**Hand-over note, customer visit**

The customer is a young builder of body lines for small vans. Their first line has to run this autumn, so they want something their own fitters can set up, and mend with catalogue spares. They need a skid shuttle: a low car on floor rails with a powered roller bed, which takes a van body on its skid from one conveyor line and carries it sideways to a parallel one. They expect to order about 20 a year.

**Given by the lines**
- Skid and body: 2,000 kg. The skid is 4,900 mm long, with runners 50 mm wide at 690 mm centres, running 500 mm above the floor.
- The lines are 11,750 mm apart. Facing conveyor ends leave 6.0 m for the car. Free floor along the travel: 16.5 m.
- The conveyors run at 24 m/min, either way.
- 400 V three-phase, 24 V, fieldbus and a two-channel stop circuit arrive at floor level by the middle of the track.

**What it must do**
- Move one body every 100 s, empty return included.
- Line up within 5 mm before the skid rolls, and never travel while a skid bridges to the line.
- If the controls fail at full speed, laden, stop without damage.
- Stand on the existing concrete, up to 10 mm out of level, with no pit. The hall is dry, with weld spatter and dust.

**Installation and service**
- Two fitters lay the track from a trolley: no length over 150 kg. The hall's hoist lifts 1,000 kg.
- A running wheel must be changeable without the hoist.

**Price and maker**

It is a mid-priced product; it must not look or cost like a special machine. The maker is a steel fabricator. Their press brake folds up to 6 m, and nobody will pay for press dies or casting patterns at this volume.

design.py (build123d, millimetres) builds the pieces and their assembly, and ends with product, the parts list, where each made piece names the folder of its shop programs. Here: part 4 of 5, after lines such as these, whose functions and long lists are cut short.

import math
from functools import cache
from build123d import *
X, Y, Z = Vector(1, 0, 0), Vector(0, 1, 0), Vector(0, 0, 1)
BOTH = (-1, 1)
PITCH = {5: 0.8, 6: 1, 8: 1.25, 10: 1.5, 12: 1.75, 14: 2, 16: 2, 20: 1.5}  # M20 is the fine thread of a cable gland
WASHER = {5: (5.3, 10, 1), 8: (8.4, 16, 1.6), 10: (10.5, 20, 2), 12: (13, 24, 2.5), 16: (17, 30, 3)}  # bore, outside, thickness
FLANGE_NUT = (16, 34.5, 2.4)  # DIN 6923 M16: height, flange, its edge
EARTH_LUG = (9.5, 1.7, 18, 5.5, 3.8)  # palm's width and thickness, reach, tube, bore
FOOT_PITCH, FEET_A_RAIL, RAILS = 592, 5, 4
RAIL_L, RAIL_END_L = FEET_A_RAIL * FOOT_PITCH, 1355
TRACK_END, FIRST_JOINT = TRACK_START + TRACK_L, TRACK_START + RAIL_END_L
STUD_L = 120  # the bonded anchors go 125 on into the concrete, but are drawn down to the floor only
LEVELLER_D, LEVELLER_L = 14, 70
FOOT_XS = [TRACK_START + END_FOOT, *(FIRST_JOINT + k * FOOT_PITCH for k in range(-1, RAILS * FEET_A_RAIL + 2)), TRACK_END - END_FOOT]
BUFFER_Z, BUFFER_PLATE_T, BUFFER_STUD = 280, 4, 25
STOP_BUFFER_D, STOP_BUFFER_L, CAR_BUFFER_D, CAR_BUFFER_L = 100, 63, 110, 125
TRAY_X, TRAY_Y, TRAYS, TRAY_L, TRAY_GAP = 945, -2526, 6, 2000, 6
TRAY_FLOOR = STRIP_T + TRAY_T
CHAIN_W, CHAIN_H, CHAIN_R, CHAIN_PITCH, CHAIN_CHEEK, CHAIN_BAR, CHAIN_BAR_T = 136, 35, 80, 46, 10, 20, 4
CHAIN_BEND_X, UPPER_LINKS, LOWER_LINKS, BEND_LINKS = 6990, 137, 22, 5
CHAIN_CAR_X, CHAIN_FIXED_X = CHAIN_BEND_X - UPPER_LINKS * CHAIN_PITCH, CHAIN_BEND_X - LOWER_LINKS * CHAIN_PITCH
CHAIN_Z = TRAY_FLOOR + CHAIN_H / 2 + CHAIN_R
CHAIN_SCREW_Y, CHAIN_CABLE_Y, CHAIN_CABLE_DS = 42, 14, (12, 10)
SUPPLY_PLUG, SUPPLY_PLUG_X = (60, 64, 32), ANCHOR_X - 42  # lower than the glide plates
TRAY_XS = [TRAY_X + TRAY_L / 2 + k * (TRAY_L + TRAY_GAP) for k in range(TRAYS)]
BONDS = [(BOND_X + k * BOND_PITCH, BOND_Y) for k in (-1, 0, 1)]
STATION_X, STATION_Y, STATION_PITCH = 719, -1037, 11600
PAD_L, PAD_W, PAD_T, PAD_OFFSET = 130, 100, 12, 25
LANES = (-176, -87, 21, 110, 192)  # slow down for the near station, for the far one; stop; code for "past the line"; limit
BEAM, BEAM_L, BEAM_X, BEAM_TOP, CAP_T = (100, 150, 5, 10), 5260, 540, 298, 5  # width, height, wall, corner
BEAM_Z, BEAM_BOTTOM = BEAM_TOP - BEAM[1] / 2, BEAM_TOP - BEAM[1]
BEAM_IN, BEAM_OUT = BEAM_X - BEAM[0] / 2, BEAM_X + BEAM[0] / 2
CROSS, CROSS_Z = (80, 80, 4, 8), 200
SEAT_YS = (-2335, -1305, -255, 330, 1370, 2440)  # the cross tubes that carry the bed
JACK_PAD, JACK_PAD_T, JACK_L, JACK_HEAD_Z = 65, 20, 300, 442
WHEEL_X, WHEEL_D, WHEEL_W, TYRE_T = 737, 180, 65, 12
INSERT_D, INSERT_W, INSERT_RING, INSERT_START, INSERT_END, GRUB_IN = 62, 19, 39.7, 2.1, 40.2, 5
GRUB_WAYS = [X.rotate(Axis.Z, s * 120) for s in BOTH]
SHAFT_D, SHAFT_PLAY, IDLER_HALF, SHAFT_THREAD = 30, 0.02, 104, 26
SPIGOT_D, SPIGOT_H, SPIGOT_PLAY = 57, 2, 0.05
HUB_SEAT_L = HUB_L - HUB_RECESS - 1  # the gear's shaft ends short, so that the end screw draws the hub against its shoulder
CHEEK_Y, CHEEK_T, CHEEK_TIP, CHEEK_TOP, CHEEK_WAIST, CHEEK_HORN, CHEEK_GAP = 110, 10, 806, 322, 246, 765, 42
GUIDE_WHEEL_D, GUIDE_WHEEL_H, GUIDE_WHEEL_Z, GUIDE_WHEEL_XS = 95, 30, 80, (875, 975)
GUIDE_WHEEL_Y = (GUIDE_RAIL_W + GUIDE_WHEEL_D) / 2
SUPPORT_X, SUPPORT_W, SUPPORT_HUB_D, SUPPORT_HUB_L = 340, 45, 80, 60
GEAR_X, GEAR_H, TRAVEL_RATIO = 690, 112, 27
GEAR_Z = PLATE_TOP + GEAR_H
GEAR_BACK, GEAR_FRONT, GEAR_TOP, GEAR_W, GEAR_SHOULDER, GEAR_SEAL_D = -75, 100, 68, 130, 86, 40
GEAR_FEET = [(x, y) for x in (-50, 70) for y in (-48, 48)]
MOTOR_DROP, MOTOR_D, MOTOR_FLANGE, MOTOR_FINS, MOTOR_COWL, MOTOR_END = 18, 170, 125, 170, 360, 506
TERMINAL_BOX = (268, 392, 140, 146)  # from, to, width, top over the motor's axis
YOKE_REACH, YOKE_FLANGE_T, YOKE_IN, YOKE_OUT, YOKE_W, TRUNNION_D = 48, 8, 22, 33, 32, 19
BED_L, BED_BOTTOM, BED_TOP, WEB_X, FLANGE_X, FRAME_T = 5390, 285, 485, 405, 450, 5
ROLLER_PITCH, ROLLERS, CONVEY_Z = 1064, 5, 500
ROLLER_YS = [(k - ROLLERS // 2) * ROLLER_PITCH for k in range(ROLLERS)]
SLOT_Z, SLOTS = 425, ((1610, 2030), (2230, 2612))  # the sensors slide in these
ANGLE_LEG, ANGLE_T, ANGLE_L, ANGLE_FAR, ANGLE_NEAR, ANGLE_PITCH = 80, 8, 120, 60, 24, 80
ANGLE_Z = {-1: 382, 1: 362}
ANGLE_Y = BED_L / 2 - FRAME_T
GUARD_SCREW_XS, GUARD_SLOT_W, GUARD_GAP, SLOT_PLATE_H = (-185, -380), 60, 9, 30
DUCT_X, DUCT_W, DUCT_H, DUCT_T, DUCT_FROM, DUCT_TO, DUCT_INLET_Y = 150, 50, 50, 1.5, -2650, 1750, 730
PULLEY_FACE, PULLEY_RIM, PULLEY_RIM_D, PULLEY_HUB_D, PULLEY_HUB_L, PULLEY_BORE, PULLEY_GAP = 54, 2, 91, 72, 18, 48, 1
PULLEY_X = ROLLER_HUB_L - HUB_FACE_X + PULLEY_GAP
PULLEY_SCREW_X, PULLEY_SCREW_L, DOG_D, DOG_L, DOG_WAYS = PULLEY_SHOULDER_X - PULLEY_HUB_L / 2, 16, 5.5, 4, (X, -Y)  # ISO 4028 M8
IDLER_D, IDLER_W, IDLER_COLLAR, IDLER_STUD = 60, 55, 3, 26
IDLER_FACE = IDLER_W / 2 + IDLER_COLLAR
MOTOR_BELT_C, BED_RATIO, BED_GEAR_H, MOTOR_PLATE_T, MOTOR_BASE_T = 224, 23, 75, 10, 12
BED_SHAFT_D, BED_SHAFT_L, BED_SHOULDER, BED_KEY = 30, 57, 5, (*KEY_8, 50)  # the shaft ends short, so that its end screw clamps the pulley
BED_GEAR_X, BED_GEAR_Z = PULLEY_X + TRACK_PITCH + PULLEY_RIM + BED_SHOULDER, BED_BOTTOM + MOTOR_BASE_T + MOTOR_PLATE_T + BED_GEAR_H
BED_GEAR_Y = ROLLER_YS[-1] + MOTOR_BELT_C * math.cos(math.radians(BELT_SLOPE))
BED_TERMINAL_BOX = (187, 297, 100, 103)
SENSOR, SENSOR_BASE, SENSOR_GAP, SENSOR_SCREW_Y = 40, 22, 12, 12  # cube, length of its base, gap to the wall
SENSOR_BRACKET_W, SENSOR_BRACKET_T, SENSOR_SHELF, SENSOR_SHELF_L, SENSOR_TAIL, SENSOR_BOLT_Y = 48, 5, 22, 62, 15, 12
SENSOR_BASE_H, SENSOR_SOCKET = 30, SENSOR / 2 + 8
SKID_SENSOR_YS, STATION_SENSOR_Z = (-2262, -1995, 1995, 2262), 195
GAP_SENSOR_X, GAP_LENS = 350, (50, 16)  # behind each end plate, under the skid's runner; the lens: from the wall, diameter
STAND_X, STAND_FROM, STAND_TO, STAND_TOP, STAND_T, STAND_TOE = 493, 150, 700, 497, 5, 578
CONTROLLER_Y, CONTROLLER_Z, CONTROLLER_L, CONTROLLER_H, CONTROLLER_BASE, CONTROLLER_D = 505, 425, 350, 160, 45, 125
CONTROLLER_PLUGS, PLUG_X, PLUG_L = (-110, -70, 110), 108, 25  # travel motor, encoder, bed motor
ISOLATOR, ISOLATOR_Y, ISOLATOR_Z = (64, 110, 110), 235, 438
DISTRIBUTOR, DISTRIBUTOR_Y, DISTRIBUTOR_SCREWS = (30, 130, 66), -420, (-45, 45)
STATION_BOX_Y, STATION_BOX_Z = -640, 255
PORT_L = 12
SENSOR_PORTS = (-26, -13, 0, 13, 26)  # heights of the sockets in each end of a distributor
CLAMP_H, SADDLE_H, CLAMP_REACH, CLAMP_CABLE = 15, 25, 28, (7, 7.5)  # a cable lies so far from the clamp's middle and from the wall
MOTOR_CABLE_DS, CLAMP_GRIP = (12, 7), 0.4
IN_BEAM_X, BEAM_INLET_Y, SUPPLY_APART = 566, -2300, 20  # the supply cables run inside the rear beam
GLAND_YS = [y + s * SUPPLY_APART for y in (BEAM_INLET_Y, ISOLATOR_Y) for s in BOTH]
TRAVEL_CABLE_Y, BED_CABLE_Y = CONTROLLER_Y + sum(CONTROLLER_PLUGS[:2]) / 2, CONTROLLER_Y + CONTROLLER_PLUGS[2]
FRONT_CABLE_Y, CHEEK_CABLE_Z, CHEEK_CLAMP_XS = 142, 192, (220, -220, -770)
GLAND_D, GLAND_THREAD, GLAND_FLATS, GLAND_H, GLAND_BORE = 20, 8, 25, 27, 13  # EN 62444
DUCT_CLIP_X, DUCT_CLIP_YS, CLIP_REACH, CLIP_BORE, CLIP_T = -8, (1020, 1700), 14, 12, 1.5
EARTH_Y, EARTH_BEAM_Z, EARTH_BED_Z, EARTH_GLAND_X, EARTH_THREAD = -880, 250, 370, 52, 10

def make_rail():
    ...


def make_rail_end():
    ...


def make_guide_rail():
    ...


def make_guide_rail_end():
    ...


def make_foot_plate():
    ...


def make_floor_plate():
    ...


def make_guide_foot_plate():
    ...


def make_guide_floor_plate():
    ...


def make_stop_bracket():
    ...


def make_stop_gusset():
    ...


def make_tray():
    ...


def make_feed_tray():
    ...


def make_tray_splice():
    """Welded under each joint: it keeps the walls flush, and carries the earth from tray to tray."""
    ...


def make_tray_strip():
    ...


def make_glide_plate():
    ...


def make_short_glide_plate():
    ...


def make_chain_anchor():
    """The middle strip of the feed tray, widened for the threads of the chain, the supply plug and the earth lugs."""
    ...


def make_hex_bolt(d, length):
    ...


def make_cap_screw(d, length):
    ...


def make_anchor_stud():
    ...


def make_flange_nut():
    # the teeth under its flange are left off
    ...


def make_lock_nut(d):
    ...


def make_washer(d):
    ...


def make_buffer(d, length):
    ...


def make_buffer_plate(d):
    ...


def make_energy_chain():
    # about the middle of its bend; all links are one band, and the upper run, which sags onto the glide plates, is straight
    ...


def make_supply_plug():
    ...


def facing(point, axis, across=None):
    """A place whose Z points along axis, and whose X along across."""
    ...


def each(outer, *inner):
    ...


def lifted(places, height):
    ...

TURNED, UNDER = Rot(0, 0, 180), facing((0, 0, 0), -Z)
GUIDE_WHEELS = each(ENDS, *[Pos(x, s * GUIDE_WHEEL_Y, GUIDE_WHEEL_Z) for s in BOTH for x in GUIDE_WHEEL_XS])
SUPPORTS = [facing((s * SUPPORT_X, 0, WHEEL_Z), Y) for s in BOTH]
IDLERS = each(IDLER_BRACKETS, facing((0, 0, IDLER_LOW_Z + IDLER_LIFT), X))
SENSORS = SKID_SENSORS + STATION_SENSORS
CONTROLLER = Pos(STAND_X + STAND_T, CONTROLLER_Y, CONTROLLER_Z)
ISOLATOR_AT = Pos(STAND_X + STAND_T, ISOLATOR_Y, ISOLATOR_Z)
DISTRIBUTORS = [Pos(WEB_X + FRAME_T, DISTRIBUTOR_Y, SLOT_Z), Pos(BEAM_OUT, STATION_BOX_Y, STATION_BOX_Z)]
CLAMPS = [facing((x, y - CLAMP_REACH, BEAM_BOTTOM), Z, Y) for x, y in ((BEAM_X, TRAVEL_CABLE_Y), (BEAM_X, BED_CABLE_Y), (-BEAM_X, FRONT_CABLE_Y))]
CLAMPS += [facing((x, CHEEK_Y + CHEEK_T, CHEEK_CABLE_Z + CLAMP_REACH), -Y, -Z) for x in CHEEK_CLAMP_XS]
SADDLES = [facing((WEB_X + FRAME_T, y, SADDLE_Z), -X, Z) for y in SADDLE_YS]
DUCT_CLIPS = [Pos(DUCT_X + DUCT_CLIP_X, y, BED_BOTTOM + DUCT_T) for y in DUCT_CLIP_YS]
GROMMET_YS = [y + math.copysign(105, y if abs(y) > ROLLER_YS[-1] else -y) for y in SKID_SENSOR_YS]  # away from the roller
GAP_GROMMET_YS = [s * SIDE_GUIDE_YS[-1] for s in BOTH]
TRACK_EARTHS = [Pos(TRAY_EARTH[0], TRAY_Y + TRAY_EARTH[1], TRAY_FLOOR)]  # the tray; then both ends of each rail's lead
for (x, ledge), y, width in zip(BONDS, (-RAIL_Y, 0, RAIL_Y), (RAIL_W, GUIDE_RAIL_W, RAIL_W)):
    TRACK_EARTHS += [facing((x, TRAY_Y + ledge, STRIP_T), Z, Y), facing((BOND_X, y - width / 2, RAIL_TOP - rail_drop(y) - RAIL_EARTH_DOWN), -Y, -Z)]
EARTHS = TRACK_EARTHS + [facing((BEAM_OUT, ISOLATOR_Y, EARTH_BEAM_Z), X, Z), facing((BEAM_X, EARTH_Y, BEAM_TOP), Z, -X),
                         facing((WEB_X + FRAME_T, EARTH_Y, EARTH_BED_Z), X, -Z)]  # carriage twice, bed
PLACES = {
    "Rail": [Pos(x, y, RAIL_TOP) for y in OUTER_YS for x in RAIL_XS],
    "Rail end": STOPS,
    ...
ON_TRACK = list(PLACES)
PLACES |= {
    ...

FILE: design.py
    "Distributor screw": each(DISTRIBUTORS, *[facing((DISTRIBUTOR[0], y, 0), X) for y in DISTRIBUTOR_SCREWS]),
    "Cable clamp": CLAMPS,
    "Clamp screw": each(lifted(CLAMPS, -CLAMP_H), UNDER),
    "Cable saddle": SADDLES,
    "Saddle screw": each(lifted(SADDLES, -SADDLE_H), UNDER),
    "Slot grommet": [facing((WEB_X, y, SLOT_Z), X) for y in GROMMET_YS + GAP_GROMMET_YS],
    "Cable gland": [facing((BEAM_OUT, y, BEAM_Z), X) for y in GLAND_YS],
    "Duct grommet": [Pos(DUCT_X, DUCT_INLET_Y, BED_BOTTOM)],
    "Duct clip": DUCT_CLIPS,
    "Clip screw": lifted(DUCT_CLIPS, 2 * CLIP_T),
    "Clip nut": each(lifted(DUCT_CLIPS, -DUCT_T), UNDER),
    "Earth lug": EARTHS,
    "Earth washer": lifted(EARTHS, EARTH_LUG[1]),
    "Earth screw": lifted(EARTHS, EARTH_LUG[1] + WASHER[5][2]),
}


# ======== The product

def copies(*pieces):
    return [f"{piece}-{k + 1}" for piece in pieces for k in range(len(PLACES[piece]))]


def share(k, units, *pieces):
    """The copies that belong to the k-th of so many like units."""
    return [name for piece in pieces for n, name in enumerate(copies(piece)) if n * units // len(PLACES[piece]) == k]


def whole(piece):
    """All copies of the bought unit that a piece belongs to."""
    return copies(*[name for name in PLACES if PIECES[name].get("bought") == PIECES[piece]["bought"]])


def place(name):
    piece, _, number = name.rpartition("-")
    return PLACES[piece][int(number) - 1]


def heading(name, way=Z):
    """A direction of a copy's own, as it lies in the product."""
    at = place(name)
    return [round(v, 9) + 0.0 for v in (at * Pos(way)).position - at.position]


def joined(many, few, how="weld"):
    return [[name, owner, how] for k, owner in enumerate(copies(few)) for name in share(k, len(PLACES[few]), many)]


def at_tray(k, *pieces):
    """The copies that lie in or under the k-th tray."""
    return [name for name in copies(*pieces) if abs(place(name).position.X - TRAY_XS[k]) < TRAY_L / 2 + TRAY_GAP]


def made(finish, *names, material="mild steel S235", **more):
    return {name: {"folder": name.lower().replace(" ", "_"), "material": material, "finish": finish, **more} for name in names}


def standard(size, *names, **more):
    return {name: {"bought": size, **more} for name in names}


def unit(sold_as, parts):
    """The pieces of one bought unit: name: (material, finish, grams, threads...)."""
    return {name: {"bought": sold_as, "material": material, "finish": finish, "grams": grams, **({"threads": threads} if threads else {})}
            for name, (material, finish, grams, *threads) in parts.items()}


def thread(d, start, end, male=False):
    return {"male": male, "d": d, "pitch": PITCH[d], "from": start, "to": end}


GREEN, BLUE, LIGHT, DARK, MID = "#0c7a12 paint", "#0a3cb4 paint", "#a4a7b2 paint", "#505050 paint", "#6e6e6e paint"
PALE_BLUE, SHAFT_GREY, KHAKI, BLACK = "#a5cdd0 paint", "#96a3a8 paint", "#857c66 paint", "black plastic"
BUFFER_THREAD = thread(12, (0, 0, 0), (0, 0, -BUFFER_STUD), True)

PIECES = {
    **made(BLUE, "Rail", "Guide rail"),
    **made(MID, "Rail end", "Guide rail end", "Tray strip", "Tray splice", "Chain anchor", "Cable rail", "Bed seat"),
    **made(MID, "Roller tube", material="structural steel S355"),
    **made(GREEN, "Foot plate", "Guide foot plate", "Stop gusset", "Station angle", "Front beam", "Rear beam", "Cross tube", "Jack sleeve"),
    **made(KHAKI, "Floor plate"),
    **made(KHAKI, "Station pad", threads=[thread(12, (0, 0, PAD_T), (0, 0, 0))]),
    **made(LIGHT, "Jack pad", threads=[thread(16, (0, 0, JACK_PAD_T), (0, 0, 0))]),
    **made("#303030 paint", "Code flag", folder="stop_flag"),
    **made(GREEN, "Limit flag", folder="stop_flag"),
    **made("#b8a030 paint", "Station deck"),
    **made(LIGHT, "Stop bracket", "Station bar", "Slow flag", "Stop flag", "Beam cap", "Frame gusset", "Wheel housing", "Housing back",
           "Cheek", "Bridge", "Guide plate", "Guide carrier", "Tow bracket", "Box side", "Box end", "Box top", "Side guide base", "Side guide arm",
           "Controller stand", "Cable duct", "Guide floor plate", "Box stop"),
    **made(DARK, "Tray", "Feed tray", "Drive side frame", "Open side frame", "Frame tab", "Guide rib", "Guide shelf", "Near end plate", "Far end plate",
           "Corner angle", "Bed tie", "Motor tie", "Motor plate", "Tension lug", "Belt guard", "Cover", "Slot plate", "Sensor bracket", "Beam sensor bracket",
           "Plain hub", "Flanged hub", "Motor base", "Base lug", "Idler bracket", "Inner cover", "End cover"),
    **made("#7d888c paint", "Glide plate", "Short glide plate"),
    **made("black paint", "Cable hook"),
    **made("#707070 anodised aluminium", "Rating plate", material="aluminium 5052-H32"),
    **made("blackened steel", "Drive shaft", "Idler shaft", "Flange hub", "Guide wheel", "Guide sleeve", "Support wheel", "Support axle", "Roller axle",
           "Side bush", material="steel C45"),
    **made("zinc steel", "Wheel spacer", "Support spacer", "Roller spacer", "Guide spacer", "Side spacer"),
    **made("#e6e019 plastic", "Plain tread", "Flanged tread", material="TPU"),
    **made("white plastic", "Side roller", material="acetal (POM)"),
    **made("#5c7a4a plastic", "Wiper", "Guide wiper", material="acetal (POM)"),
    **unit("bonded anchor M16, class 8.8, with resin capsule, set 125 deep, 120 above the floor", {
        "Anchor stud": ("steel, class 8.8", "yellow zinc steel", 190, thread(16, (0, 0, STUD_L), (0, 0, 0), True))}),
    **standard("serrated flange nut M16, class 8, zinc plated, DIN 6923", "Anchor nut", "Counter nut",
               material="steel, class 8", finish="zinc steel", grams=52, threads=[thread(16, (0, 0, 0), (0, 0, FLANGE_NUT[0]))]),
    **standard("ROD M12x125", "Station stud"),
    **standard("ISO4017 M14x70", "Levelling bolt"),
    **standard("ISO4017 M16x300", "Jack screw"),
    **standard("ISO4017 M16x30", "Box bolt", finish="blackened steel"),
    **standard("ISO4017 M14x30", "Bearing bolt"),
    **standard("ISO4017 M12x30", "Support bolt", "Axle bolt"),
    **standard("ISO4017 M12x30", "Stop bolt", finish="yellow zinc steel"),
    **standard("ISO4017 M10x100", "Side pin bolt", finish="yellow zinc steel"),
    **standard("ISO4017 M10x80", "Guide bolt"),
    **standard("ISO4017 M10x30", "Carrier bolt"),
    **standard("ISO4017 M10x25", "Hub bolt", "Motor plate bolt", "Motor pulley screw"),
    **standard("ISO4017 M8x50", "Tension screw"),
    **standard("ISO4017 M8x16", "Corner bolt"),
    **standard("ISO4762 M10x25", "Gear screw", "Tie screw", "Seat screw"),
    **standard("ISO4762 M8x25", "Idler screw"),
    **standard("ISO4762 M8x20", "Cardan screw", "Bed gear screw", "Bracket screw"),
    **standard("ISO4762 M6x12", "Tow screw", "Anchor screw"),
    **standard("ISO4762 M5x12", "Controller screw", "Stand bolt", "Beam bracket screw", "Clip screw"),
    **standard("ISO4762 M5x10", "Earth screw"),
    **standard("ISO4762 M5x35", "Sensor screw", "Distributor screw"),
    **standard("ISO7380 M8x25", "Wiper screw", finish="blackened steel"),
    **standard("ISO7380 M8x20", "Side guide screw", finish="blackened steel"),
    **standard("ISO7380 M8x16", "Corner screw", finish="blackened steel"),
    **standard("ISO7380 M5x30", "Saddle screw"),
    **standard("ISO7380 M5x20", "Clamp screw"),
    **standard("ISO7380 M5x30", "Flag screw", finish="blackened steel"),
    **standard("ISO7380 M5x10", "Deck screw", finish="blackened steel"),
    **standard("ISO7380 M5x8", "Cover screw", "Guard screw", "Duct screw", finish="blackened steel"),
    **unit("dog-point set screw ISO 4028 M8 x 16, 45H", {
        "Pulley screw": ("steel", "blackened steel", 4, thread(8, (0, 0, 0), (0, 0, DOG_L - PULLEY_SCREW_L), True))}),
    **standard("ISO4026 M6x6", "Grub screw"),
    **standard("ISO4032 M16", "Jack nut"),
    **standard("ISO4032 M12", "Station nut"),
    **standard("ISO4032 M8", "Tension nut"),
    **standard("ISO7040 M12", "Buffer nut", "Idler nut"),
    **standard("ISO7040 M10", "Tie nut"),
    **standard("ISO7040 M8", "Bracket nut", "Idler foot nut"),
    **standard("ISO7040 M5", "Clip nut"),
    **standard("CLINCH M5", "Clinch nut"),
    **standard("ISO7089 M16", "Box washer"),
    **standard("ISO7089 M12", "Stop washer", "Axle washer", "Idler washer"),
    **standard("ISO7089 M10", "Carrier washer", "Side pin washer"),
    **standard("ISO7089 M8", "Side guide washer"),
    **standard("ISO7089 M5", "Earth washer"),
    **standard("BEARING 6203", "Guide bearing inner", "Guide bearing outer", "Side bearing inner", "Side bearing outer"),
    **standard("BEARING 6205", "Support bearing inner", "Support bearing outer", "Roller bearing inner", "Roller bearing outer"),
    **standard("shaft end washer M10, 37 x 5", "Hub washer", "Motor pulley washer", material="steel", finish="zinc steel", grams=39),
    **standard("hardened thick washer M10, 24 x 4", "Guide washer", "Motor plate washer", material="steel", finish="zinc steel", grams=11),
    **standard("slotted machinery shim 50 x 50 x 1, slot 13", "Axle shim", "Support shim", material="stainless steel 304", finish="stainless steel", grams=16),
    **unit("shim ring 10 x 16 x 1, steel, DIN 988", {"Side shim": ("steel", "steel", 1)}),
    **unit("hardened thick washer M5, 15 x 2", {"Flag washer": ("steel", "zinc steel", 2.4)}),
    **unit("slotted spring pin ISO 8752 5 x 24, heavy duty, 17.54 kN", {"Bearing pin": ("spring steel", "blackened steel", 2.2)}),
    **unit("wide washer M8, 24 x 2", {"Wiper washer": ("steel", "blackened steel", 6)}),
    **unit("parallel key DIN6885 A 10 x 8 x 56, steel C45", {"Wheel key": ("steel C45", "bright steel", 34)}),
    **unit("parallel key DIN6885 A 8 x 7 x 36, steel C45", {"Hub key": ("steel C45", "bright steel", 15)}),
    **unit("two-bolt flange bearing UCFL206 with two grub screws", {
        "Flange bearing": ("cast iron", MID, 760),
        "Flange bearing ring": ("bearing steel 100Cr6", "bright steel", 155,
                                *[thread(6, *[way * d / 2 + Z * (INSERT_END - GRUB_IN) for d in (SHAFT_D, INSERT_RING)]) for way in GRUB_WAYS])}),
    **unit("drive wheel 180 x 65, polyurethane on cast iron, bore 35 H7 with keyway, 1000 kg", {
        "Wheel centre": ("cast iron", MID, 4800), "Wheel tyre": ("polyurethane 92 Shore A", "#7a4a1e plastic", 490)}),
    **unit("cellular buffer 100 x 63, stud M12", {
        "Stop buffer": ("rubber", "black rubber", 260), "Stop buffer plate": ("steel", "black paint", 270, BUFFER_THREAD)}),
    **unit("cellular buffer 110 x 125, stud M12", {
        "Car buffer": ("rubber", "black rubber", 640), "Car buffer plate": ("steel", "black paint", 320, BUFFER_THREAD)}),
    **unit("cardan shaft with sliding spline, flanges 100 with six holes, 900 N m", {
        "Cardan yoke": ("forged steel", SHAFT_GREY, 890), "Cardan cross": ("case-hardened steel", "blackened steel", 350), "Cardan tube": ("steel", SHAFT_GREY, 8200)}),
    **unit("geared motor 400 V 1.5 kW 1420 rpm, helical-bevel gearbox 27:1 with two outputs, spring brake 10 N m, encoder 1024", {
        "Travel gear case": ("cast iron", PALE_BLUE, 16000, *[thread(10, (x, y, -GEAR_H), (x, y, 20 - GEAR_H)) for x, y in GEAR_FEET]),
        "Travel output": ("steel 42CrMo4", "bright steel", 3450,
                          *[thread(10, (0, 0, s * (GEAR_SHOULDER + HUB_SEAT_L)), (0, 0, s * (GEAR_SHOULDER + HUB_SEAT_L - SHAFT_THREAD))) for s in BOTH]),
        "Travel gear bearing": ("bearing steel 100Cr6", "bright steel", 190), "Travel gear seal": ("rubber NBR", "black rubber", 20),
        "Travel core": ("electrical steel", "grey steel", 5300), "Travel winding": ("copper", "copper", 2200),
        "Travel motor bearing": ("bearing steel 100Cr6", "bright steel", 130),
        "Travel stator": ("aluminium", PALE_BLUE, 4500), "Travel rotor": ("steel", "bright steel", 6500), "Travel brake": ("steel", "blackened steel", 4000),
        "Travel encoder": ("aluminium", "aluminium", 300), "Travel cowl": ("mild steel", PALE_BLUE, 900), "Travel plug": ("aluminium", DARK, 350)}),
    **unit("geared motor 400 V 0.75 kW 1400 rpm, in-line helical gearbox 23:1 with shaft 30 for 5 kN overhung, spring brake 5 N m", {
        "Bed gear case": ("cast iron", MID, 7000), "Bed stator": ("aluminium", MID, 2600),
        "Bed output": ("steel 42CrMo4", "bright steel", 2500, thread(10, *[(0, 0, z - BED_SHOULDER - BED_SHAFT_L) for z in (0, SHAFT_THREAD)])),
        "Bed gear bearing": ("bearing steel 100Cr6", "bright steel", 290), "Bed gear seal": ("rubber NBR", "black rubber", 18),
        "Bed core": ("electrical steel", "grey steel", 2900), "Bed winding": ("copper", "copper", 1400),
        "Bed motor bearing": ("bearing steel 100Cr6", "bright steel", 130),
        "Bed rotor": ("steel", "bright steel", 4000), "Bed brake": ("steel", "blackened steel", 2800), "Bed cowl": ("mild steel", MID, 600)}),
    **unit("double timing pulley HTD 8M, 34 teeth, 50 mm belts, bore 48 H7", {
        "Roller pulley": ("steel C45", "blackened steel", 3300, *[thread(8, *[way * r + Z * (PULLEY_SCREW_X - PULLEY_X) for r in (PULLEY_BORE / 2, PULLEY_HUB_D / 2)])
                                                                  for way in DOG_WAYS])}),
    **unit("timing pulley HTD 8M, 34 teeth, 50 mm belt, bore 30 H7, keyway 8", {"Motor pulley": ("steel C45", "blackened steel", 2050)}),
    **standard("high-power timing belt round-tooth 8 mm, 50 wide, endless, 2400 long, 300 teeth", "Roller belt",
               material="rubber", finish="black rubber", grams=570, flexible=True),
    **standard("high-power timing belt round-tooth 8 mm, 50 wide, endless, 720 long, 90 teeth", "Motor belt",
               material="rubber", finish="black rubber", grams=170, flexible=True),
    **unit("belt tensioner roller 60 x 55 on two ball bearings, stud M12", {
        "Idler pulley": ("PA6-GF30", BLACK, 280), "Idler stud": ("steel", "zinc steel", 170, thread(12, (0, 0, -IDLER_FACE), (0, 0, -IDLER_FACE - IDLER_STUD), True))}),
    **unit("energy chain 136 x 35, pitch 46, bend radius 80, 164 links, end brackets with strain relief", {"Energy chain": ("PA6-GF30", BLACK, 10500)}),
    **unit("heavy-duty connector, low housing with side entry, 400 V 16 A with 24 V, stop and bus contacts", {"Supply plug": ("aluminium", "black paint", 350)}),
    **unit("decentral drive controller 400 V, inverters 2.2 and 1.1 kW, braking resistor, two brake outputs, safe torque off, limit input, fieldbus with two spurs, IP65", {
        "Controller": ("aluminium", LIGHT, 4500), "Controller lid": ("aluminium", "black paint", 2800),
        "Control board": ("FR4", "green plastic", 250), "Inverter board": ("FR4", "green plastic", 300)}),
    **unit("lockable isolator with circuit breaker 400 V 10 A, fuse 24 V 4 A and terminals, IP65", {"Isolator": ("PC", "grey plastic", 550)}),
    **unit("sensor distributor 24 V with fieldbus, ten M8 snap-in ports, IP67", {"Distributor": ("PBT", BLACK, 250)}),
    **unit("inductive proximity switch 40 x 40, 24 V PNP, NO and NC, flush, range 20, M12 plug", {
        "Sensor base": ("PBT", BLACK, 50), "Sensor head": ("PBT", "#c8a828 plastic", 90)}),
    **unit("diffuse light sensor 24 V PNP with background suppression, range 30 to 150, M12 plug", {"Gap sensor": ("PBT", BLACK, 70)}),
    **unit("split clamp for two cables of 12 and 7, 15 high", {"Cable clamp": ("PP", BLACK, 12)}),
    **unit("saddle for two cables, 25 high", {"Cable saddle": ("PP", BLACK, 13)}),
    **unit("P-clip for a cable of 12, M5", {"Duct clip": ("pa66", BLACK, 1.5)}),
    **unit("hole plug 25 mm, flat head 30, panel 0.8 to 3.2", {"Hole plug": ("pa66", "#404040 plastic", 2)}),
    **unit("slit rubber grommet, hole 9, bore 6, wall 5", {"Slot grommet": ("rubber", "black rubber", 0.7)}),
    **unit("slit rubber grommet, hole 16, bore 12, wall 1.5", {"Duct grommet": ("rubber", "black rubber", 1.4)}),
    **unit("cable gland M20 x 1.5, cable 7 to 13 mm, nylon, IP68", {
        "Cable gland": ("pa6", "grey plastic", 12, thread(GLAND_D, (0, 0, 0), (0, 0, -GLAND_THREAD), True))}),
    **unit("bare ring terminal 6 mm2, M5", {"Earth lug": ("copper, tinned", "tin", 2.2)}),
}

# ---- Bodies and joints

TURNING = {}  # each body that turns on the car: its copies; the first one's Z is the axis
for k in range(4):
    TURNING[f"wheel {k + 1}"] = share(k, 4, "Wheel centre", "Wheel tyre", "Wheel key", "Wheel spacer", "Flange bearing ring", "Grub screw")
    TURNING[f"wheel {k + 1}"].append(copies("Drive shaft", "Idler shaft")[k])
FLANGES = [share(k, 4, "Flange hub", "Hub washer", "Hub bolt", "Cardan yoke", "Cardan screw") for k in range(4)]
TURNING["travel output"] = ["Travel output-1", *FLANGES[2], *FLANGES[3]]
for k in range(2):
    TURNING[f"wheel {k + 1}"] += [*FLANGES[k], f"Hub key-{k + 1}"]
    TURNING[f"support wheel {k + 1}"] = share(k, 2, "Support wheel", "Support bearing outer")
for k in range(8):
    TURNING[f"guide wheel {k + 1}"] = share(k, 8, "Guide wheel", "Guide bearing outer")
    TURNING[f"side roller {k + 1}"] = share(k, 8, "Side roller", "Side bearing outer")
TURNING["conveying"] = copies("Motor pulley", "Motor pulley washer", "Motor pulley screw", "Bed output")
TURNING |= {f"idler {k + 1}": [name] for k, name in enumerate(copies("Idler pulley"))}
for k in range(ROLLERS):
    TURNING[f"roller {k + 1}"] = share(k, ROLLERS, "Roller tube", "Roller pulley", "Pulley screw", "Plain hub", "Plain tread", "Flanged hub",
                                       "Flanged tread", "Roller bearing outer")


def hinge(body, on, name, axis=Z):
    return {"name": body, "type": "hinge", "on": on, "moves": body, "at": place(name).position, "axis": heading(name, axis)}


BODIES = {**TURNING, "travel rotor": ["Travel rotor-1"], "bed rotor": ["Bed rotor-1"]}
HINGES = [hinge(body, "car", names[0]) for body, names in TURNING.items()]
HINGES += [hinge("travel rotor", "car", "Travel rotor-1", X), hinge("bed rotor", "car", "Bed rotor-1", X)]
LOOPS = []
for k in (1, 2):
    inner, outer, tube = f"Cardan cross-{2 * k - 1}", f"Cardan cross-{2 * k}", f"Cardan tube-{k}"
    BODIES |= {f"outer cross {k}": [outer], f"cardan {k}": [tube], f"inner cross {k}": [inner]}
    HINGES += [hinge(f"outer cross {k}", f"wheel {k}", outer, X), hinge(f"cardan {k}", f"outer cross {k}", outer, Y), hinge(f"inner cross {k}", f"cardan {k}", inner, Y)]
    trunnions = each([place(inner)], *[Pos(s * (YOKE_IN + YOKE_OUT) / 2, 0) for s in BOTH])
    LOOPS += [{"between": [f"inner cross {k}", "travel output"], "at": at.position, "axis": heading(inner, X)} for at in trunnions]
MOVING = {name for names in BODIES.values() for name in names}
EARTHING = ("Earth lug", "Earth washer", "Earth screw")
FIXED = {*copies(*ON_TRACK), *[name for piece in EARTHING for name in copies(piece)[:len(TRACK_EARTHS)]]}
CAR = [name for name in copies(*PLACES) if name not in MOVING | FIXED]

ROLLING = [(f"wheel {k + 1}", f"Wheel tyre-{k + 1}", track) for k, track in enumerate(("Rail end-1", "Rail end-3", "Rail-1", f"Rail-{RAILS + 1}"))]
ROLL = math.degrees(2 / WHEEL_D)  # degrees about +Y for each mm that the car travels along +X
COUPLES = [
    *[{"follows": joint, "drive": "travel", "ratio": ROLL * heading(wheel)[1], "between": [wheel, track], "friction": True} for joint, wheel, track in ROLLING],
    {"follows": "travel rotor", "drive": "travel output", "ratio": TRAVEL_RATIO, "between": ["Travel rotor-1", "Travel output-1"], "unit": True},
    {"follows": "bed rotor", "drive": "conveying", "ratio": BED_RATIO, "between": ["Bed rotor-1", "Bed output-1"], "unit": True},
    {"follows": f"roller {ROLLERS}", "drive": "conveying", "between": [f"Roller pulley-{ROLLERS}", "Motor pulley-1"], "belt": "Motor belt-1"},
    *[{"follows": f"roller {k}", "drive": f"roller {k + 1}", "between": [f"Roller pulley-{k}", f"Roller pulley-{k + 1}"], "belt": f"Roller belt-{k}"}
      for k in range(ROLLERS - 1, 0, -1)],
    *[{"follows": f"idler {k}", "drive": f"roller {k + 1}", "between": [f"Idler pulley-{k}", f"Roller pulley-{k + 1}"], "belt": f"Roller belt-{k}", "crossed": True}
      for k in range(1, ROLLERS)],  # on the belt's back, so that it turns the other way
]

# ---- Joins
# Welds are MAG fillets, but for the tray, which is spot and slot welded; those made on site are painted over there.
# On the car, screws in tapped holes go in with medium thread locker, but for the earth and the setting screws.

FOOT_PLATES = copies("Foot plate", "Guide foot plate")
RAIL_FEET = {}  # each length of rail: the numbers of the feet that are welded under it in the shop
SPLICES = []  # the foot under a joint is welded to the next length on site
for line in range(3):
    ends, lengths = copies("Rail end", "Guide rail end")[2 * line:], copies("Rail", "Guide rail")[RAILS * line:]
    run = [ends[0], *lengths[:RAILS], ends[1]]
    for k, x in enumerate(FOOT_XS):
        RAIL_FEET.setdefault(run[math.ceil((x - FIRST_JOINT) / RAIL_L)], []).append(line * len(FOOT_XS) + k)
    SPLICES += [[FOOT_PLATES[RAIL_FEET[before][-1]], after, "weld"] for before, after in zip(run, run[1:])]
BEAMS = copies("Front beam", "Rear beam")
TRAY_RUN = sorted(copies("Tray", "Feed tray"), key=lambda name: place(name).position.X)
FRAMES = copies("Drive side frame", "Open side frame")
COVERS = sorted(copies("Cover", "Inner cover", "End cover"), key=lambda name: place(name).position.Y)

JOINS = [
    *[[FOOT_PLATES[k], length, "weld"] for length, feet in RAIL_FEET.items() for k in feet], *SPLICES,
    *joined("Stop gusset", "Stop bracket"),
    *joined("Stop bracket", "Rail end"),  # set in its slots, then welded along heel and sides: the laden car strikes each stop with 7 kN
    *[[name, length, "weld"] for k, length in enumerate(TRAY_RUN)
      for name in at_tray(k, "Tray strip", "Tray splice", "Chain anchor", "Glide plate", "Short glide plate")],
    *[[bar, angle, "weld"] for k in range(2) for bar in share(k, 2, "Station bar") for angle in share(k, 2, "Station angle")],
    *[[name, long, "weld"] for long in BEAMS for name in copies("Cross tube", "Cheek")],
    *[[name, long, "weld"] for k, long in enumerate(BEAMS) for name in share(k, 2, "Beam cap", "Wheel housing", "Bridge") + copies("Frame gusset")[k::2]],
    *[[plate, cheek, "weld"] for plate in copies("Guide plate") for cheek in copies("Cheek")],
    *[[pad, under, "weld"] for pad, under in zip(copies("Jack pad"), copies("Wheel housing", "Bridge"))],
    *[[name, f"Cross tube-{k + 1}", "weld"] for k in range(len(SEAT_YS)) for name in share(k, len(SEAT_YS), "Bed seat", "Frame gusset")],
    ["Cable rail-1", BEAMS[0], "weld"], ["Cable hook-1", BEAMS[1], "weld"], ["Tow bracket-1", BEAMS[1], "weld"],
    *joined("Jack sleeve", "Rear beam"), *joined("Box stop", "Wheel housing"),
    *joined("Housing back", "Wheel housing"), *joined("Box side", "Box top"), *joined("Box end", "Box top"),
    *[[end, side, "weld"] for k in range(4) for end in share(k, 4, "Box end") for side in share(k, 4, "Box side")],
    *[[name, frame, "weld"] for k, frame in enumerate(FRAMES) for name in share(k, 2, "Frame tab", "Guide rib")],
    *joined("Guide rib", "Guide shelf"), *joined("Side guide arm", "Side guide base"),
    *joined("Motor base", "Motor tie"), *joined("Base lug", "Motor base"), *joined("Tension lug", "Motor plate"),
    *[[name, lid, how] for k, lid in enumerate(COVERS) for piece, how in (("Slot plate", "weld"), ("Hole plug", "snap")) for name in share(k, ROLLERS, piece)],
    *joined("Clinch nut", "Belt guard", "press"),
    *joined("Slot grommet", "Open side frame", "snap"), *joined("Duct grommet", "Cable duct", "snap"),
    *joined("Plain tread", "Plain hub", "overmould"), *joined("Flanged tread", "Flanged hub", "overmould"),
    *joined("Plain hub", "Roller tube", "press"), *joined("Flanged hub", "Roller tube", "press"), *joined("Roller pulley", "Roller tube", "press"),
    *[[ring, hub, "press"] for k in range(ROLLERS) for ring, hub in zip(share(k, ROLLERS, "Roller bearing outer"), share(k, ROLLERS, "Plain hub", "Flanged hub"))],
    *joined("Support bearing outer", "Support wheel", "press"), *joined("Guide bearing outer", "Guide wheel", "press"),
    *joined("Side bearing outer", "Side roller", "press"),
    *[[wheel, shaft, "press"] for wheel, shaft in zip(copies("Wheel centre"), copies("Drive shaft", "Idler shaft"))],
    *[[hub, shaft, "press"] for hub, shaft in zip(copies("Flange hub"), copies("Drive shaft") + 2 * copies("Travel output"))],
    *joined("Bearing pin", "Flange bearing", "press"),
    *joined("Rating plate", "Open side frame", "glue"),
    *joined("Car buffer", "Car buffer plate", "glue"), *joined("Stop buffer", "Stop buffer plate", "glue"),  # foamed onto the plate by their maker
]


# ---- Order of assembly

def put(names, way=Z, travel=200):
    return [{"put": names, "from": list(way), "travel": travel}]


def fit(names, own=Z, travel=60):
    """Each copy comes in along a direction of its own: one step for each direction."""
    ways = {}
    for name in names:
        ways.setdefault(tuple(heading(name, own)), []).append(name)
    return [step for way, alike in ways.items() for step in put(alike, way, travel)]


def tuck(names, lift, aside):
    """Screws that are brought in from the side, and then go home along their own axis."""
    return [{"put": [name], "path": [list(Vector(heading(name)) * lift), list(aside(name))]} for name in names]


def onto_spigot(names, side, way):
    """Comes in along way, a little further from the centre rail than its place, and then slides home."""
    return [{"put": names, "path": [list(side * Y * 2 * SPIGOT_H), list(way)]}]


def in_turn(*pieces, of=(0, 1), travel=60):
    return [step for piece in pieces for step in fit(share(*of, piece), Z, travel)]


def outward(name):
    return X * math.copysign(60, place(name).position.X)


def group(name, first, *steps):
    return [{"group": name, "steps": [{"put": [first]}, *[step for some in steps for step in some]]}]


def bearings(k, units, kind, travel=100):
    pairs = zip(share(k, units, f"{kind} bearing inner"), share(k, units, f"{kind} bearing outer"))
    return [step for pair in pairs for step in fit(pair, Z, travel)]


def lay_track():
    """The rails are first laid out loose and lined up, as the template through which the anchors' holes are drilled."""
    steps = put(copies("Floor plate", "Guide floor plate", "Station pad")) + put(copies("Anchor stud", "Station stud")) + put(copies("Counter nut"))
    for length, feet in RAIL_FEET.items():
        levellers = [name for k in feet for name in share(k, len(FOOT_PLATES), "Levelling bolt")]
        steps += group(length.lower(), length, put([FOOT_PLATES[k] for k in feet], -Z), put(levellers)) + put([f"@{length.lower()}"])
    steps += put(copies("Anchor nut"))
    for k, bracket in enumerate(copies("Stop bracket")):
        steps += group(f"stop {k + 1}", bracket, put(share(k, 4, "Stop gusset"))) + put([f"@stop {k + 1}"])
    steps += in_turn("Stop washer", "Stop bolt")
    for k in range(4):
        steps += fit(share(k, 4, "Stop buffer", "Stop buffer plate"))
    steps += in_turn("Buffer nut") + put(share(0, 3, "Station nut")) + put(share(1, 3, "Station nut"))
    for k in range(2):
        angles = share(k, 2, "Station angle")
        steps += group(f"station {k + 1}", angles[0], put(share(k, 2, "Station bar")), put(angles[1:], -Z),
                       in_turn("Station deck", "Deck screw", "Slow flag", "Stop flag", "Code flag", "Limit flag", of=(k, 2)),
                       in_turn("Flag washer", "Flag screw", of=(k, 2))) + put([f"@station {k + 1}"])
    steps += put(share(2, 3, "Station nut"))
    for k, length in enumerate(TRAY_RUN):
        under = at_tray(k, "Tray strip", "Chain anchor") + copies("Tray splice")[k:k + 1]
        steps += group(f"tray {k + 1}", length, put(under, -Z), *[put([name]) for name in at_tray(k, "Glide plate", "Short glide plate")]) + put([f"@tray {k + 1}"])
    return steps


def mount_sensor(k, way):
    brackets, screws = copies("Sensor bracket", "Beam sensor bracket"), copies("Bracket screw", "Beam bracket screw")[2 * k:2 * k + 2]
    sensor = share(k, len(SENSORS), "Sensor base", "Sensor head") or [f"Gap sensor-{k + 1 - len(SENSORS)}"]
    return put([brackets[k]], way) + tuck(screws, 90, lambda name: Z * 200) + fit(sensor) + in_turn("Sensor screw", of=(k, len(brackets)))


def build_wheel_unit(k):
    of, shaft = (k, 4), copies("Drive shaft", "Idler shaft")[k]
    hub = in_turn("Hub key", of=(k, 2)) + in_turn("Flange hub", "Hub washer", "Hub bolt", of=of) if k < 2 else []
    return group(f"shaft {k + 1}", shaft, in_turn("Wheel key", of=of)) + group(
        f"wheel unit {k + 1}", f"Box top-{k + 1}", put(share(*of, "Box side"), -Z), put(share(*of, "Box end"), -Z, 250),
        put(share(*of, "Wheel centre", "Wheel tyre"), -Z), put([f"@shaft {k + 1}"], heading(shaft), 250), in_turn("Wheel spacer", of=of, travel=150),
        fit(share(*of, "Flange bearing", "Flange bearing ring"), Z, 120), in_turn("Bearing pin", "Bearing bolt", "Grub screw", of=of, travel=30), hub,
        fit(share(*of, "Wiper"), X), in_turn("Wiper washer", "Wiper screw", of=(k, 6)), fit(share(*of, "Car buffer", "Car buffer plate")))


def build_carriage():
    steps = []
    for k in range(4):
        steps += build_wheel_unit(k) + group(f"hood {k + 1}", f"Wheel housing-{k + 1}", put([f"Housing back-{k + 1}"], -Z, 250))
    for k in range(2):
        steps += group(f"support {k + 1}", f"Support wheel-{k + 1}", bearings(k, 2, "Support")[:1], in_turn("Support axle", of=(k, 2), travel=200),
                       bearings(k, 2, "Support")[1:], in_turn("Support spacer", of=(k, 2), travel=100))
    for k in range(8):
        steps += group(f"guide {k + 1}", f"Guide wheel-{k + 1}", bearings(k, 8, "Guide")[:1], put(share(k, 8, "Guide spacer")), bearings(k, 8, "Guide")[1:],
                       put(share(k, 8, "Guide sleeve")))
    for k in range(4):
        steps += group(f"carrier {k + 1}", f"Guide carrier-{k + 1}", put([f"@guide {2 * k + 1}"], -Z), put([f"@guide {2 * k + 2}"], -Z),
                       in_turn("Guide washer", "Guide bolt", of=(k, 4), travel=100))
    cardans = [share(k, 2, "Cardan tube", "Cardan cross") + copies("Cardan yoke")[k::2] for k in range(2)]
    return steps + group(
        "carriage", BEAMS[0], put(copies("Cross tube"), X), put(BEAMS[1:], X), in_turn("Beam cap"), put(copies("Jack sleeve", "Frame gusset")), put(copies("Bed seat")),
        *[put([f"@hood {k + 1}"], Z, 300) for k in range(4)], put(copies("Cheek")), put(copies("Bridge")), put(copies("Jack pad")), put(copies("Guide plate", "Cable hook"), -Z),
        put(["Tow bracket-1"], X), in_turn("Cable rail"), put(copies("Box stop"), -Z, 250), in_turn("Cable gland"),
        *[put([f"@support {k + 1}"]) for k in range(2)], put(copies("Support shim")), in_turn("Support bolt", travel=40),
        *[put([f"@carrier {k + 1}"], -Z) for k in range(4)], in_turn("Carrier washer", "Carrier bolt"),
        fit(copies("Guide wiper"), X), in_turn("Wiper washer", "Wiper screw", of=(2, 3)), in_turn("Jack nut", "Jack screw", travel=JACK_L),
        put(whole("Travel gear case"), Z, 300), in_turn("Gear screw"), in_turn("Flange hub", "Hub washer", "Hub bolt", of=(1, 2)),
        *[onto_spigot(cardan, side, -X * 500) for cardan, side in zip(cardans, BOTH)],
        *[onto_spigot([f"@wheel unit {k + 1}"], side, -X * 400) for k, side in enumerate(BOTH)],  # the units slide along the rails, so that they can be changed
        *[put([f"@wheel unit {k}"], X, 400) for k in (3, 4)], in_turn("Box washer", "Box bolt"),
        tuck(copies("Cardan screw"), 22, lambda name: Vector(heading(name, X)) * 35),
        fit(copies("Cable clamp"), -Z), in_turn("Clamp screw"), *[mount_sensor(k, X) for k in range(len(SKID_SENSOR_YS), len(SENSORS))])


def build_bed():
    steps = []
    for k, frame in enumerate(FRAMES):
        steps += group(f"side {k + 1}", frame, fit(share(k, 2, "Frame tab", "Guide rib"), X), put(share(k, 2, "Guide shelf")))
    steps += group("motor plate", "Motor plate-1", put(["Tension lug-1"]))
    steps += group("motor tie", "Motor tie-1", in_turn("Motor base", "Base lug"), put(["@motor plate"]), in_turn("Motor plate washer", "Motor plate bolt"),
                   put(copies("Tension nut")), in_turn("Tension screw"))
    for k, bracket in enumerate(copies("Idler bracket")):
        of = (k, len(IDLERS))
        steps += group(f"idler {k + 1}", bracket, fit(share(*of, "Idler pulley", "Idler stud")), in_turn("Idler washer", "Idler nut", of=of))
    for k, angle in enumerate(share(1, 2, "Corner angle")):
        steps += group(f"corner {k + 1}", angle, mount_sensor(len(SENSORS) + k, Z))
    steps += group("guard", "Belt guard-1", in_turn("Clinch nut"))
    for k in range(ROLLERS):
        of, n = (k, ROLLERS), k + 1
        for kind in ("Plain", "Flanged"):
            steps += group(f"{kind.lower()} wheel {n}", f"{kind} hub-{n}", [{"put": [f"{kind} tread-{n}"], "in_place": "poured"}])
        steps += group(f"cover {n}", COVERS[k], put(share(*of, "Slot plate"), -Z), in_turn("Hole plug", of=of))
        steps += group(f"roller {n}", f"Roller tube-{n}", put(share(*of, "Roller pulley"), -X), put([f"@plain wheel {n}"], -X), put([f"@flanged wheel {n}"], X),
                       in_turn("Pulley screw", of=of), bearings(*of, "Roller")[:1], in_turn("Roller axle", of=of, travel=2 * WEB_X),
                       bearings(*of, "Roller")[1:], in_turn("Roller spacer", of=of))
    for k in range(8):
        steps += group(f"side roller {k + 1}", f"Side roller-{k + 1}", bearings(k, 8, "Side")[:1], put(share(k, 8, "Side spacer")), bearings(k, 8, "Side")[1:],
                       *[fit([bush], -Z) for bush in share(k, 8, "Side bush")])
        steps += group(f"side guide {k + 1}", f"Side guide base-{k + 1}", put(share(k, 8, "Side guide arm")),
                       put([f"@side roller {k + 1}"], heading(f"Side roller-{k + 1}", -X)), fit(share(k, 8, "Side shim"), -X),
                       in_turn("Side pin washer", "Side pin bolt", of=(k, 8), travel=120))
    return steps + group(
        "bed", "@side 1", put(copies("Bed tie"), -Z), put(["@motor tie"], -Z), put(["@side 2"]),
        tuck(copies("Tie screw"), 30, outward), tuck(copies("Tie nut"), 18, outward),
        put(["@guard"], Z, 250), in_turn("Guard screw"), put(["Cable duct-1"], Z, 250),
        *[put([f"@idler {k + 1}"], Z, 250) for k in range(len(IDLERS))], in_turn("Idler screw", "Idler foot nut"),
        in_turn("Duct screw", "Duct grommet", "Duct clip", "Clip screw", "Clip nut", "Slot grommet", "Rating plate"),
        put(share(0, 2, "Corner angle")), put(["@corner 1"]), put(["@corner 2"]),
        put(["Near end plate-1"], -Y), put(["Far end plate-1"], Y), in_turn("Corner screw", "Corner bolt"),
        # the endless belts aren't wound: with the idlers down, each roller is hooked into its neighbour's belt above the bed,
        # gets its next belt looped over it, and is swung down into its slot in the guard
        put(["@roller 1"]), *[put([f"@roller {k + 1}"]) + [{"put": [f"Roller belt-{k}"], "in_place": "wound"}] for k in range(1, ROLLERS)],
        # the gearmotor slides in through the guard's wall, so that it can be changed with guard and rollers in place
        [{"put": whole("Bed gear case"), "path": [list(Z * (GUARD_GAP - 0.3)), list(X * 185), list(Z * 250)]}],
        in_turn("Bed gear screw"), tuck(["Motor pulley-1"], -65, lambda name: Z * 200),
        tuck(copies("Motor pulley washer", "Motor pulley screw"), 40, lambda name: Z * 200),
        [{"put": ["Motor belt-1"], "in_place": "wound"}], put(copies("Axle shim")),
        in_turn("Axle washer", "Axle bolt"), *[mount_sensor(k, Z) for k in range(len(SKID_SENSOR_YS))], in_turn("Bracket nut"))


ORDER = [
    *lay_track(), *build_carriage(), *build_bed(),
    *put(["@carriage"], Z, 400), *put(["@bed"], Z, 400),
    *tuck(copies("Seat screw"), 110, outward), *put(copies("Distributor"), X), *in_turn("Distributor screw"),
    *[step for k in range(ROLLERS) for step in put([f"@cover {k + 1}"])], *in_turn("Cover screw"),
    *[step for k in range(8) for step in put([f"@side guide {k + 1}"])], *in_turn("Side guide washer", "Side guide screw"),
    *put(["Controller stand-1"], X), *in_turn("Stand bolt"), *put(whole("Controller"), X), *put(["Isolator-1"], X), *in_turn("Controller screw"),
    *put(copies("Cable saddle"), X), *in_turn("Saddle screw", *EARTHING),
    *put(["Supply plug-1"]), *in_turn("Anchor screw", of=(0, 2)), *put(["Energy chain-1"]), *tuck(share(1, 2, "Anchor screw"), 80, lambda name: -Y * 200),
    *in_turn("Tow screw"),
]

# ---- Electrics
# 400 V 3~, fused 16 A in the line's cabinet: supply plug, power cable 4G2.5 in the chain, isolator with its 10 A breaker, link, controller (5.5 A rated, 9 A peak).
# Earth: a core of each 400 V cable, and leads of 6 mm2 on screws of their own, on bare spots: supply plug to tray, tray to each rail, isolator to carriage,
# carriage to bed. The lengths of the tray are welded together through their splices, and those of a rail through its feet.
# 24 V DC, 4 A, fieldbus and both stop channels, from the same cabinet: supply plug, control cable in the chain, isolator's 4 A fuse and terminals, link, controller.
# The stop buttons and gate switches are on the line's fence: they open the two channels, safe torque off cuts both inverters, and both brakes close.
# Travel motor (3.5 A, 5.3 A peak), its brake and thermistor: 2.2 kW inverter and brake output 1, hybrid cable 4G1.5 + 5 x 0.75.
# Travel encoder: encoder input, screened cable 4 x 2 x 0.25.
# Bed motor (1.9 A, 2.9 A peak), its brake and thermistor: 1.1 kW inverter and brake output 2, hybrid cable in the duct.
# Four skid sensors and two gap sensors (24 V, 30 mA each at most): inputs 1 to 6 of the distributor on the bed.
# The inner pair slows the skid. The gap sensors look up 63 inside the ends of the bed, outboard of the side guides, and give their signal while they are clear.
# The car travels only while both gap sensors are clear, and either both outer skid sensors see the skid (laden) or none of the four does (empty).
# Four station sensors (two to slow down, stop, code): inputs 1 to 4 of the distributor on the beam. The slow lane that is on tells which station it is.
# The rollers run only while the stop sensor sees its flag and the code sensor doesn't yet: the bed is then within 3 of the line.
# Each distributor has a trunk cable of its own (24 V and bus) to the controller.
# Limit sensor: normally closed, on a cable of its own to the controller's hard-wired input, which cuts the travel inverter and its brake's DC side past the bus.
# It trips 160 or more before the buffers; from full speed the laden car needs 122 to stop, and 20 for the brake's delay.


UNDER_BEAM = BEAM_BOTTOM - CLAMP_CABLE[1]
IN_DUCT_X, IN_DUCT_Z = DUCT_X + DUCT_CLIP_X + CLIP_REACH, BED_BOTTOM + DUCT_T + CLIP_T + CLIP_BORE / 2
BED_BOX_X = BED_GEAR_X + BED_TERMINAL_BOX[1] - 3


def cable(d, *points, finish="black rubber"):
    """Points are (x, y, z, direction), on the car unless a body is named after them."""
    return {"d": d, "finish": finish, "through": [[body[0] if body else "car", [x, y, z], list(way.normalized())] for x, y, z, way, *body in points]}


def supply_cable(d, side):
    """Through the chain, into the rear beam and along its floor, and out again under the isolator."""
    y, low, high, face = TRAY_Y + side * CHAIN_CABLE_Y, CHAIN_Z - CHAIN_R, CHAIN_Z + CHAIN_R, BEAM_OUT + 52 + side * CLAMP_CABLE[0]
    x, floor, inlet, wall = IN_BEAM_X + side * CLAMP_CABLE[0], BEAM_BOTTOM + BEAM[2] + d / 2, BEAM_INLET_Y + side * SUPPLY_APART, BEAM_OUT - BEAM[2] - 3
    gland = (ISOLATOR_AT * Pos(ISOLATOR[0] / 2, -side * SUPPLY_APART, -ISOLATOR[2] / 2 - 16)).position
    return cable(d, (SUPPLY_PLUG_X + SUPPLY_PLUG[0] / 2, y, low, X, "track"), (CHAIN_BEND_X, y, low, X, "track"), (CHAIN_BEND_X + CHAIN_R, y, CHAIN_Z, Z, "track"),
                 (CHAIN_BEND_X, y, high, -X, "track"), (CHAIN_CAR_X, y, high, -X), (face, y + 55, high, Y), (face + GLAND_H, inlet - 45, BEAM_Z, Y),
                 (BEAM_OUT + GLAND_H, inlet, BEAM_Z, -X), (wall, inlet, BEAM_Z, -X), (x - 30, inlet + 50, BEAM_Z - 10, Y), (x, inlet + 220, floor, Y),
                 (x, gland.Y - 190, floor, Y), (x - 30, gland.Y - 50, BEAM_Z - 10, Y), (wall, gland.Y, BEAM_Z, X), (BEAM_OUT + GLAND_H, gland.Y, BEAM_Z, X),
                 (BEAM_OUT + GLAND_H + 42, gland.Y, BEAM_Z + 48, Z), (gland.X + 50, gland.Y, gland.Z - 44, -X), (*gland, Z))


def from_controller(plug, clamp_y):
    """Down from a plug of the controller and through a clamp under the rear beam."""
    x, y, z = (CONTROLLER * Pos(PLUG_X, plug, -CONTROLLER_H / 2 - PLUG_L)).position
    return [(x, y, z, -Z), (x + 12, clamp_y, UNDER_BEAM + 42, -Z), (x - 30, clamp_y, UNDER_BEAM, -X), (BEAM_IN - 30, clamp_y, UNDER_BEAM, -X)]

def travel_cable(d, plug, side, end):
    """Over a cross tube, clear of the track's studs, then through clamps along the far cheek and under the front beam, and up behind the motor."""
    apart, tube_y, over, cheek = side * CLAMP_CABLE[0], SEAT_YS[3], CROSS_Z + CROSS[1] / 2 + CLAMP_CABLE[1], CHEEK_Y + CHEEK_T + CLAMP_CABLE[1]
    rear_y, front_y, x, z = TRAVEL_CABLE_Y + apart, FRONT_CABLE_Y + apart, SUPPORT_X - 20 - apart, CHEEK_CABLE_Z - apart
    first, second, third = CHEEK_CLAMP_XS
    return cable(d, *from_controller(plug, rear_y), (x + 40, rear_y + 20, CROSS_Z - 10, Z - X), (x, tube_y + CROSS[0] / 2, over, -Y), (x, tube_y - CROSS[0] / 2, over, -Y),
                 (first + 15, cheek, z, -X), (second - 15, cheek, z, -X), (20 - BEAM_IN, front_y, UNDER_BEAM, -X), (-BEAM_OUT, front_y, UNDER_BEAM, -X),
                 (-GEAR_X, front_y, z - 8, Z * 0.3 - X), (third + 15, cheek, z, -X), (third - 15, cheek, z, -X), (end[0] + 50, end[1] + 50, end[2], -X), (*end, -Y))


def along_web(turn, port):
    """Out through a grommet in the slot, and along the outside of the web through the saddles and the notches of the guide ribs."""
    s, run = math.copysign(1, turn), WEB_X + FRAME_T + 20
    end = DISTRIBUTOR_Y + s * (DISTRIBUTOR[1] / 2 + PORT_L)
    return [(WEB_X - 2, turn, SLOT_Z, X), (WEB_X + FRAME_T + 2, turn, SLOT_Z, X), (run, turn - s * 18, SLOT_Z, -s * Y), (run, turn - s * 60, SLOT_Z + port / 2, -s * Y),
            (run, end + s * 80, SLOT_Z + port / 2, -s * Y), (run, end, SLOT_Z + port, -s * Y)]


def skid_sensor_cable(y, turn, port):
    out, x, z = math.copysign(1, turn - y), WEB_X - SENSOR_GAP - SENSOR_BASE / 2, SLOT_Z + SENSOR_SHELF + SENSOR_BASE_H / 2
    return cable(5, (x, y + out * SENSOR_SOCKET, z, out * Y), (x, turn - out * 20, SLOT_Z, out * Y), *along_web(turn, port))


def gap_sensor_cable(s, turn):
    x, y, z = GAP_SENSOR_X - SENSOR_SOCKET, s * (ANGLE_Y - ANGLE_T - SENSOR_GAP - SENSOR_BASE / 2), ANGLE_Z[1] + SENSOR_SHELF + SENSOR_BASE_H / 2
    return cable(5, (x, y, z, -X), (x - 25, y - s * 30, z, -s * Y), (x + 30, turn, SLOT_Z, X), *along_web(turn, SENSOR_PORTS[1]))


def to_controller(k, y):
    """The k-th of the cables that run from y along the top of the rear beam, and under the isolator."""
    x, z, end = BEAM_IN + 20, CONTROLLER_Z - 70, CONTROLLER_Y - CONTROLLER_L / 2 + 20
    return [(x, y, z - 9 * k, Y), (x, end - 75, z - 9 * k, Y), (x + 18 * k, end, z, Y)]


def station_sensor_cable(lane, port):
    """Up beside its bracket, and along the rear beam: to the distributor, or from the limit sensor to the controller."""
    x, y, z, high = BEAM_OUT + SENSOR_GAP + SENSOR_BASE / 2, STATION_Y + lane, STATION_SENSOR_Z - SENSOR_SHELF - SENSOR_BASE_H / 2, STATION_BOX_Z + port
    out = 1 if lane == LANES[-1] else -1
    socket = y + out * SENSOR_SOCKET
    riser = socket + out * 24
    if lane == LANES[-1]:
        rest = [(x + 10, riser, high, Z), (x + 10, riser, BEAM_TOP - 10, Z), (BEAM_OUT, riser, BEAM_TOP + 22, -X), *to_controller(2, riser + 70)]
    else:
        rest = [(x, riser, high - 24, Z), (BEAM_OUT + 20, riser + 24, high, Y), (BEAM_OUT + 20, STATION_BOX_Y - DISTRIBUTOR[1] / 2 - PORT_L, high, Y)]
    return cable(5, (x, socket, z, out * Y), (x, riser, z + 24, Z), *rest)


def at_lug(k, leaving):
    """The end of a lead in the k-th earth lug."""
    _, _, reach, tube, _ = EARTH_LUG
    return *(EARTHS[k] * Pos(reach, 0, tube / 2)).position, Vector(heading(copies("Earth lug")[k], X if leaving else -X))


def rail_lead(k):
    """From the chain anchor along the floor, and up to the k-th rail."""
    start, end = at_lug(2 * k + 1, True), at_lug(2 * k + 2, False)
    return cable(4, *[(*point, "track") for point in (start, (start[0], start[1] + 60, 3, Y), (start[0], end[1] - 45, 3, Y), end)], finish=EARTH_GREEN)


EARTH_GREEN = "#7fa82a plastic"
CABLES = [
    *[supply_cable(d, side) for d, side in zip(CHAIN_CABLE_DS, BOTH)],
    *[cable(d, (STAND_X + 30, ISOLATOR_Y + ISOLATOR[1] / 2, z, Y), (STAND_X + 30, CONTROLLER_Y - CONTROLLER_L / 2 + 20, z, Y))
      for d, z in ((12, ISOLATOR_Z - 20), (10, ISOLATOR_Z + 20))],
    travel_cable(MOTOR_CABLE_DS[0], CONTROLLER_PLUGS[0], -1, (-GEAR_X - TERMINAL_BOX[1] - 28, 42, GEAR_Z - MOTOR_DROP + MOTOR_D / 2 + 12)),
    travel_cable(MOTOR_CABLE_DS[1], CONTROLLER_PLUGS[1], 1, (-GEAR_X - MOTOR_COWL - 64, MOTOR_D / 2, GEAR_Z - MOTOR_DROP)),
    cable(MOTOR_CABLE_DS[0], *from_controller(CONTROLLER_PLUGS[2], BED_CABLE_Y - CLAMP_CABLE[0]),
          (DUCT_X + 70, DUCT_INLET_Y, CROSS_Z, -X), (DUCT_X, DUCT_INLET_Y, BED_BOTTOM - 10, Z),
          (DUCT_X, DUCT_INLET_Y, BED_BOTTOM + 4, Z), (DUCT_X, DUCT_INLET_Y + 42, BED_BOTTOM + 46, Y),
          (IN_DUCT_X, DUCT_INLET_Y + 170, IN_DUCT_Z, Y), (IN_DUCT_X, ROLLER_YS[-1] + 40, IN_DUCT_Z, Y), (DUCT_X, ROLLER_YS[-1] + 110, IN_DUCT_Z + 75, Z),
          (DUCT_X - 20, BED_GEAR_Y - 55, BED_GEAR_Z + 84, Y), (BED_BOX_X, BED_GEAR_Y, BED_GEAR_Z + 85, -X)),
    *[skid_sensor_cable(y, turn, SENSOR_PORTS[2 + (abs(y) > ROLLER_YS[-1])]) for y, turn in zip(SKID_SENSOR_YS, GROMMET_YS)],
    *[gap_sensor_cable(s, turn) for s, turn in zip(BOTH, GAP_GROMMET_YS)],
    *[station_sensor_cable(lane, port) for lane, port in zip(LANES, SENSOR_PORTS[::-1])],
    cable(8, (BEAM_OUT + DISTRIBUTOR[0] + PORT_L, STATION_BOX_Y, STATION_BOX_Z, X), (BEAM_OUT + 72, STATION_BOX_Y, STATION_BOX_Z + 30, Z),
          (BEAM_OUT + 42, STATION_BOX_Y, STATION_BOX_Z + 60, -X), *to_controller(1, STATION_BOX_Y + 100)),
    cable(8, (WEB_X + FRAME_T + DISTRIBUTOR[0] + PORT_L, DISTRIBUTOR_Y, SLOT_Z, X), (BEAM_IN, DISTRIBUTOR_Y + 45, SLOT_Z - 15, Y - Z * 0.4),
          *to_controller(0, -CHEEK_Y - 40)),
    cable(4, (*at_lug(0, True), "track"), (SUPPLY_PLUG_X + 5, TRAY_Y - SUPPLY_PLUG[1] / 2, TRAY_FLOOR + 8, Y, "track"), finish=EARTH_GREEN),
    *[rail_lead(k) for k in range(len(BONDS))],
    cable(4, at_lug(-3, True), (BEAM_OUT + 3, ISOLATOR_Y, BEAM_TOP, Z), (*(ISOLATOR_AT * Pos(EARTH_GLAND_X, 0, -ISOLATOR[2] / 2 - 16)).position, Z), finish=EARTH_GREEN),
    cable(4, at_lug(-2, True), (FLANGE_X, EARTH_Y, BEAM_TOP + 15, -X), at_lug(-1, False), finish=EARTH_GREEN),
]

PAYLOAD = 2000  # kg, skid and body


def drive_to(x):
    """A move of the car."""
    turn = math.degrees(2 * x / GUIDE_WHEEL_D)
    return {"travel": x, **{f"guide wheel {k + 1}": -turn * at.position.Y / GUIDE_WHEEL_Y for k, at in enumerate(GUIDE_WHEELS)},
            **{f"support wheel {k + 1}": ROLL * x for k in range(len(SUPPORTS))}}


if __name__ == "__main__":
    assembly = Compound(children=[
        *[at * make_rail() for at in PLACES["Rail"]],  # Rail
        *[at * make_rail_end() for at in PLACES["Rail end"]],  # Rail end
        *[at * make_guide_rail() for at in PLACES["Guide rail"]],  # Guide rail
        *[at * make_guide_rail_end() for at in PLACES["Guide rail end"]],  # Guide rail end
        *[at * make_floor_plate() for at in PLACES["Floor plate"]],  # Floor plate
        *[at * make_foot_plate() for at in PLACES["Foot plate"]],  # Foot plate
        *[at * make_guide_floor_plate() for at in PLACES["Guide floor plate"]],  # Guide floor plate
        *[at * make_guide_foot_plate() for at in PLACES["Guide foot plate"]],  # Guide foot plate
        *[at * make_anchor_stud() for at in PLACES["Anchor stud"]],  # Anchor stud
        *[at * make_flange_nut() for at in PLACES["Anchor nut"]],  # Anchor nut
        *[at * make_flange_nut() for at in PLACES["Counter nut"]],  # Counter nut
        *[at * make_hex_bolt(LEVELLER_D, LEVELLER_L) for at in PLACES["Levelling bolt"]],  # Levelling bolt
        *[at * make_stop_bracket() for at in PLACES["Stop bracket"]],  # Stop bracket
        *[at * make_stop_gusset() for at in PLACES["Stop gusset"]],  # Stop gusset
        *[at * make_washer(12) for at in PLACES["Stop washer"]],  # Stop washer
        *[at * make_hex_bolt(12, 30) for at in PLACES["Stop bolt"]],  # Stop bolt
        *[at * make_buffer(STOP_BUFFER_D, STOP_BUFFER_L) for at in PLACES["Stop buffer"]],  # Stop buffer
        *[at * make_buffer_plate(STOP_BUFFER_D) for at in PLACES["Stop buffer plate"]],  # Stop buffer plate
        *[at * make_lock_nut(12) for at in PLACES["Buffer nut"]],  # Buffer nut
        *[at * make_tray() for at in PLACES["Tray"]],  # Tray
        *[at * make_feed_tray() for at in PLACES["Feed tray"]],  # Feed tray
        *[at * make_tray_strip() for at in PLACES["Tray strip"]],  # Tray strip
        *[at * make_tray_splice() for at in PLACES["Tray splice"]],  # Tray splice
        *[at * make_glide_plate() for at in PLACES["Glide plate"]],  # Glide plate
        *[at * make_short_glide_plate() for at in PLACES["Short glide plate"]],  # Short glide plate
        *[at * make_chain_anchor() for at in PLACES["Chain anchor"]],  # Chain anchor
        *[at * make_energy_chain() for at in PLACES["Energy chain"]],  # Energy chain
        *[at * make_supply_plug() for at in PLACES["Supply plug"]],  # Supply plug
        *[at * make_cap_screw(6, 12) for at in PLACES["Anchor screw"]],  # Anchor screw
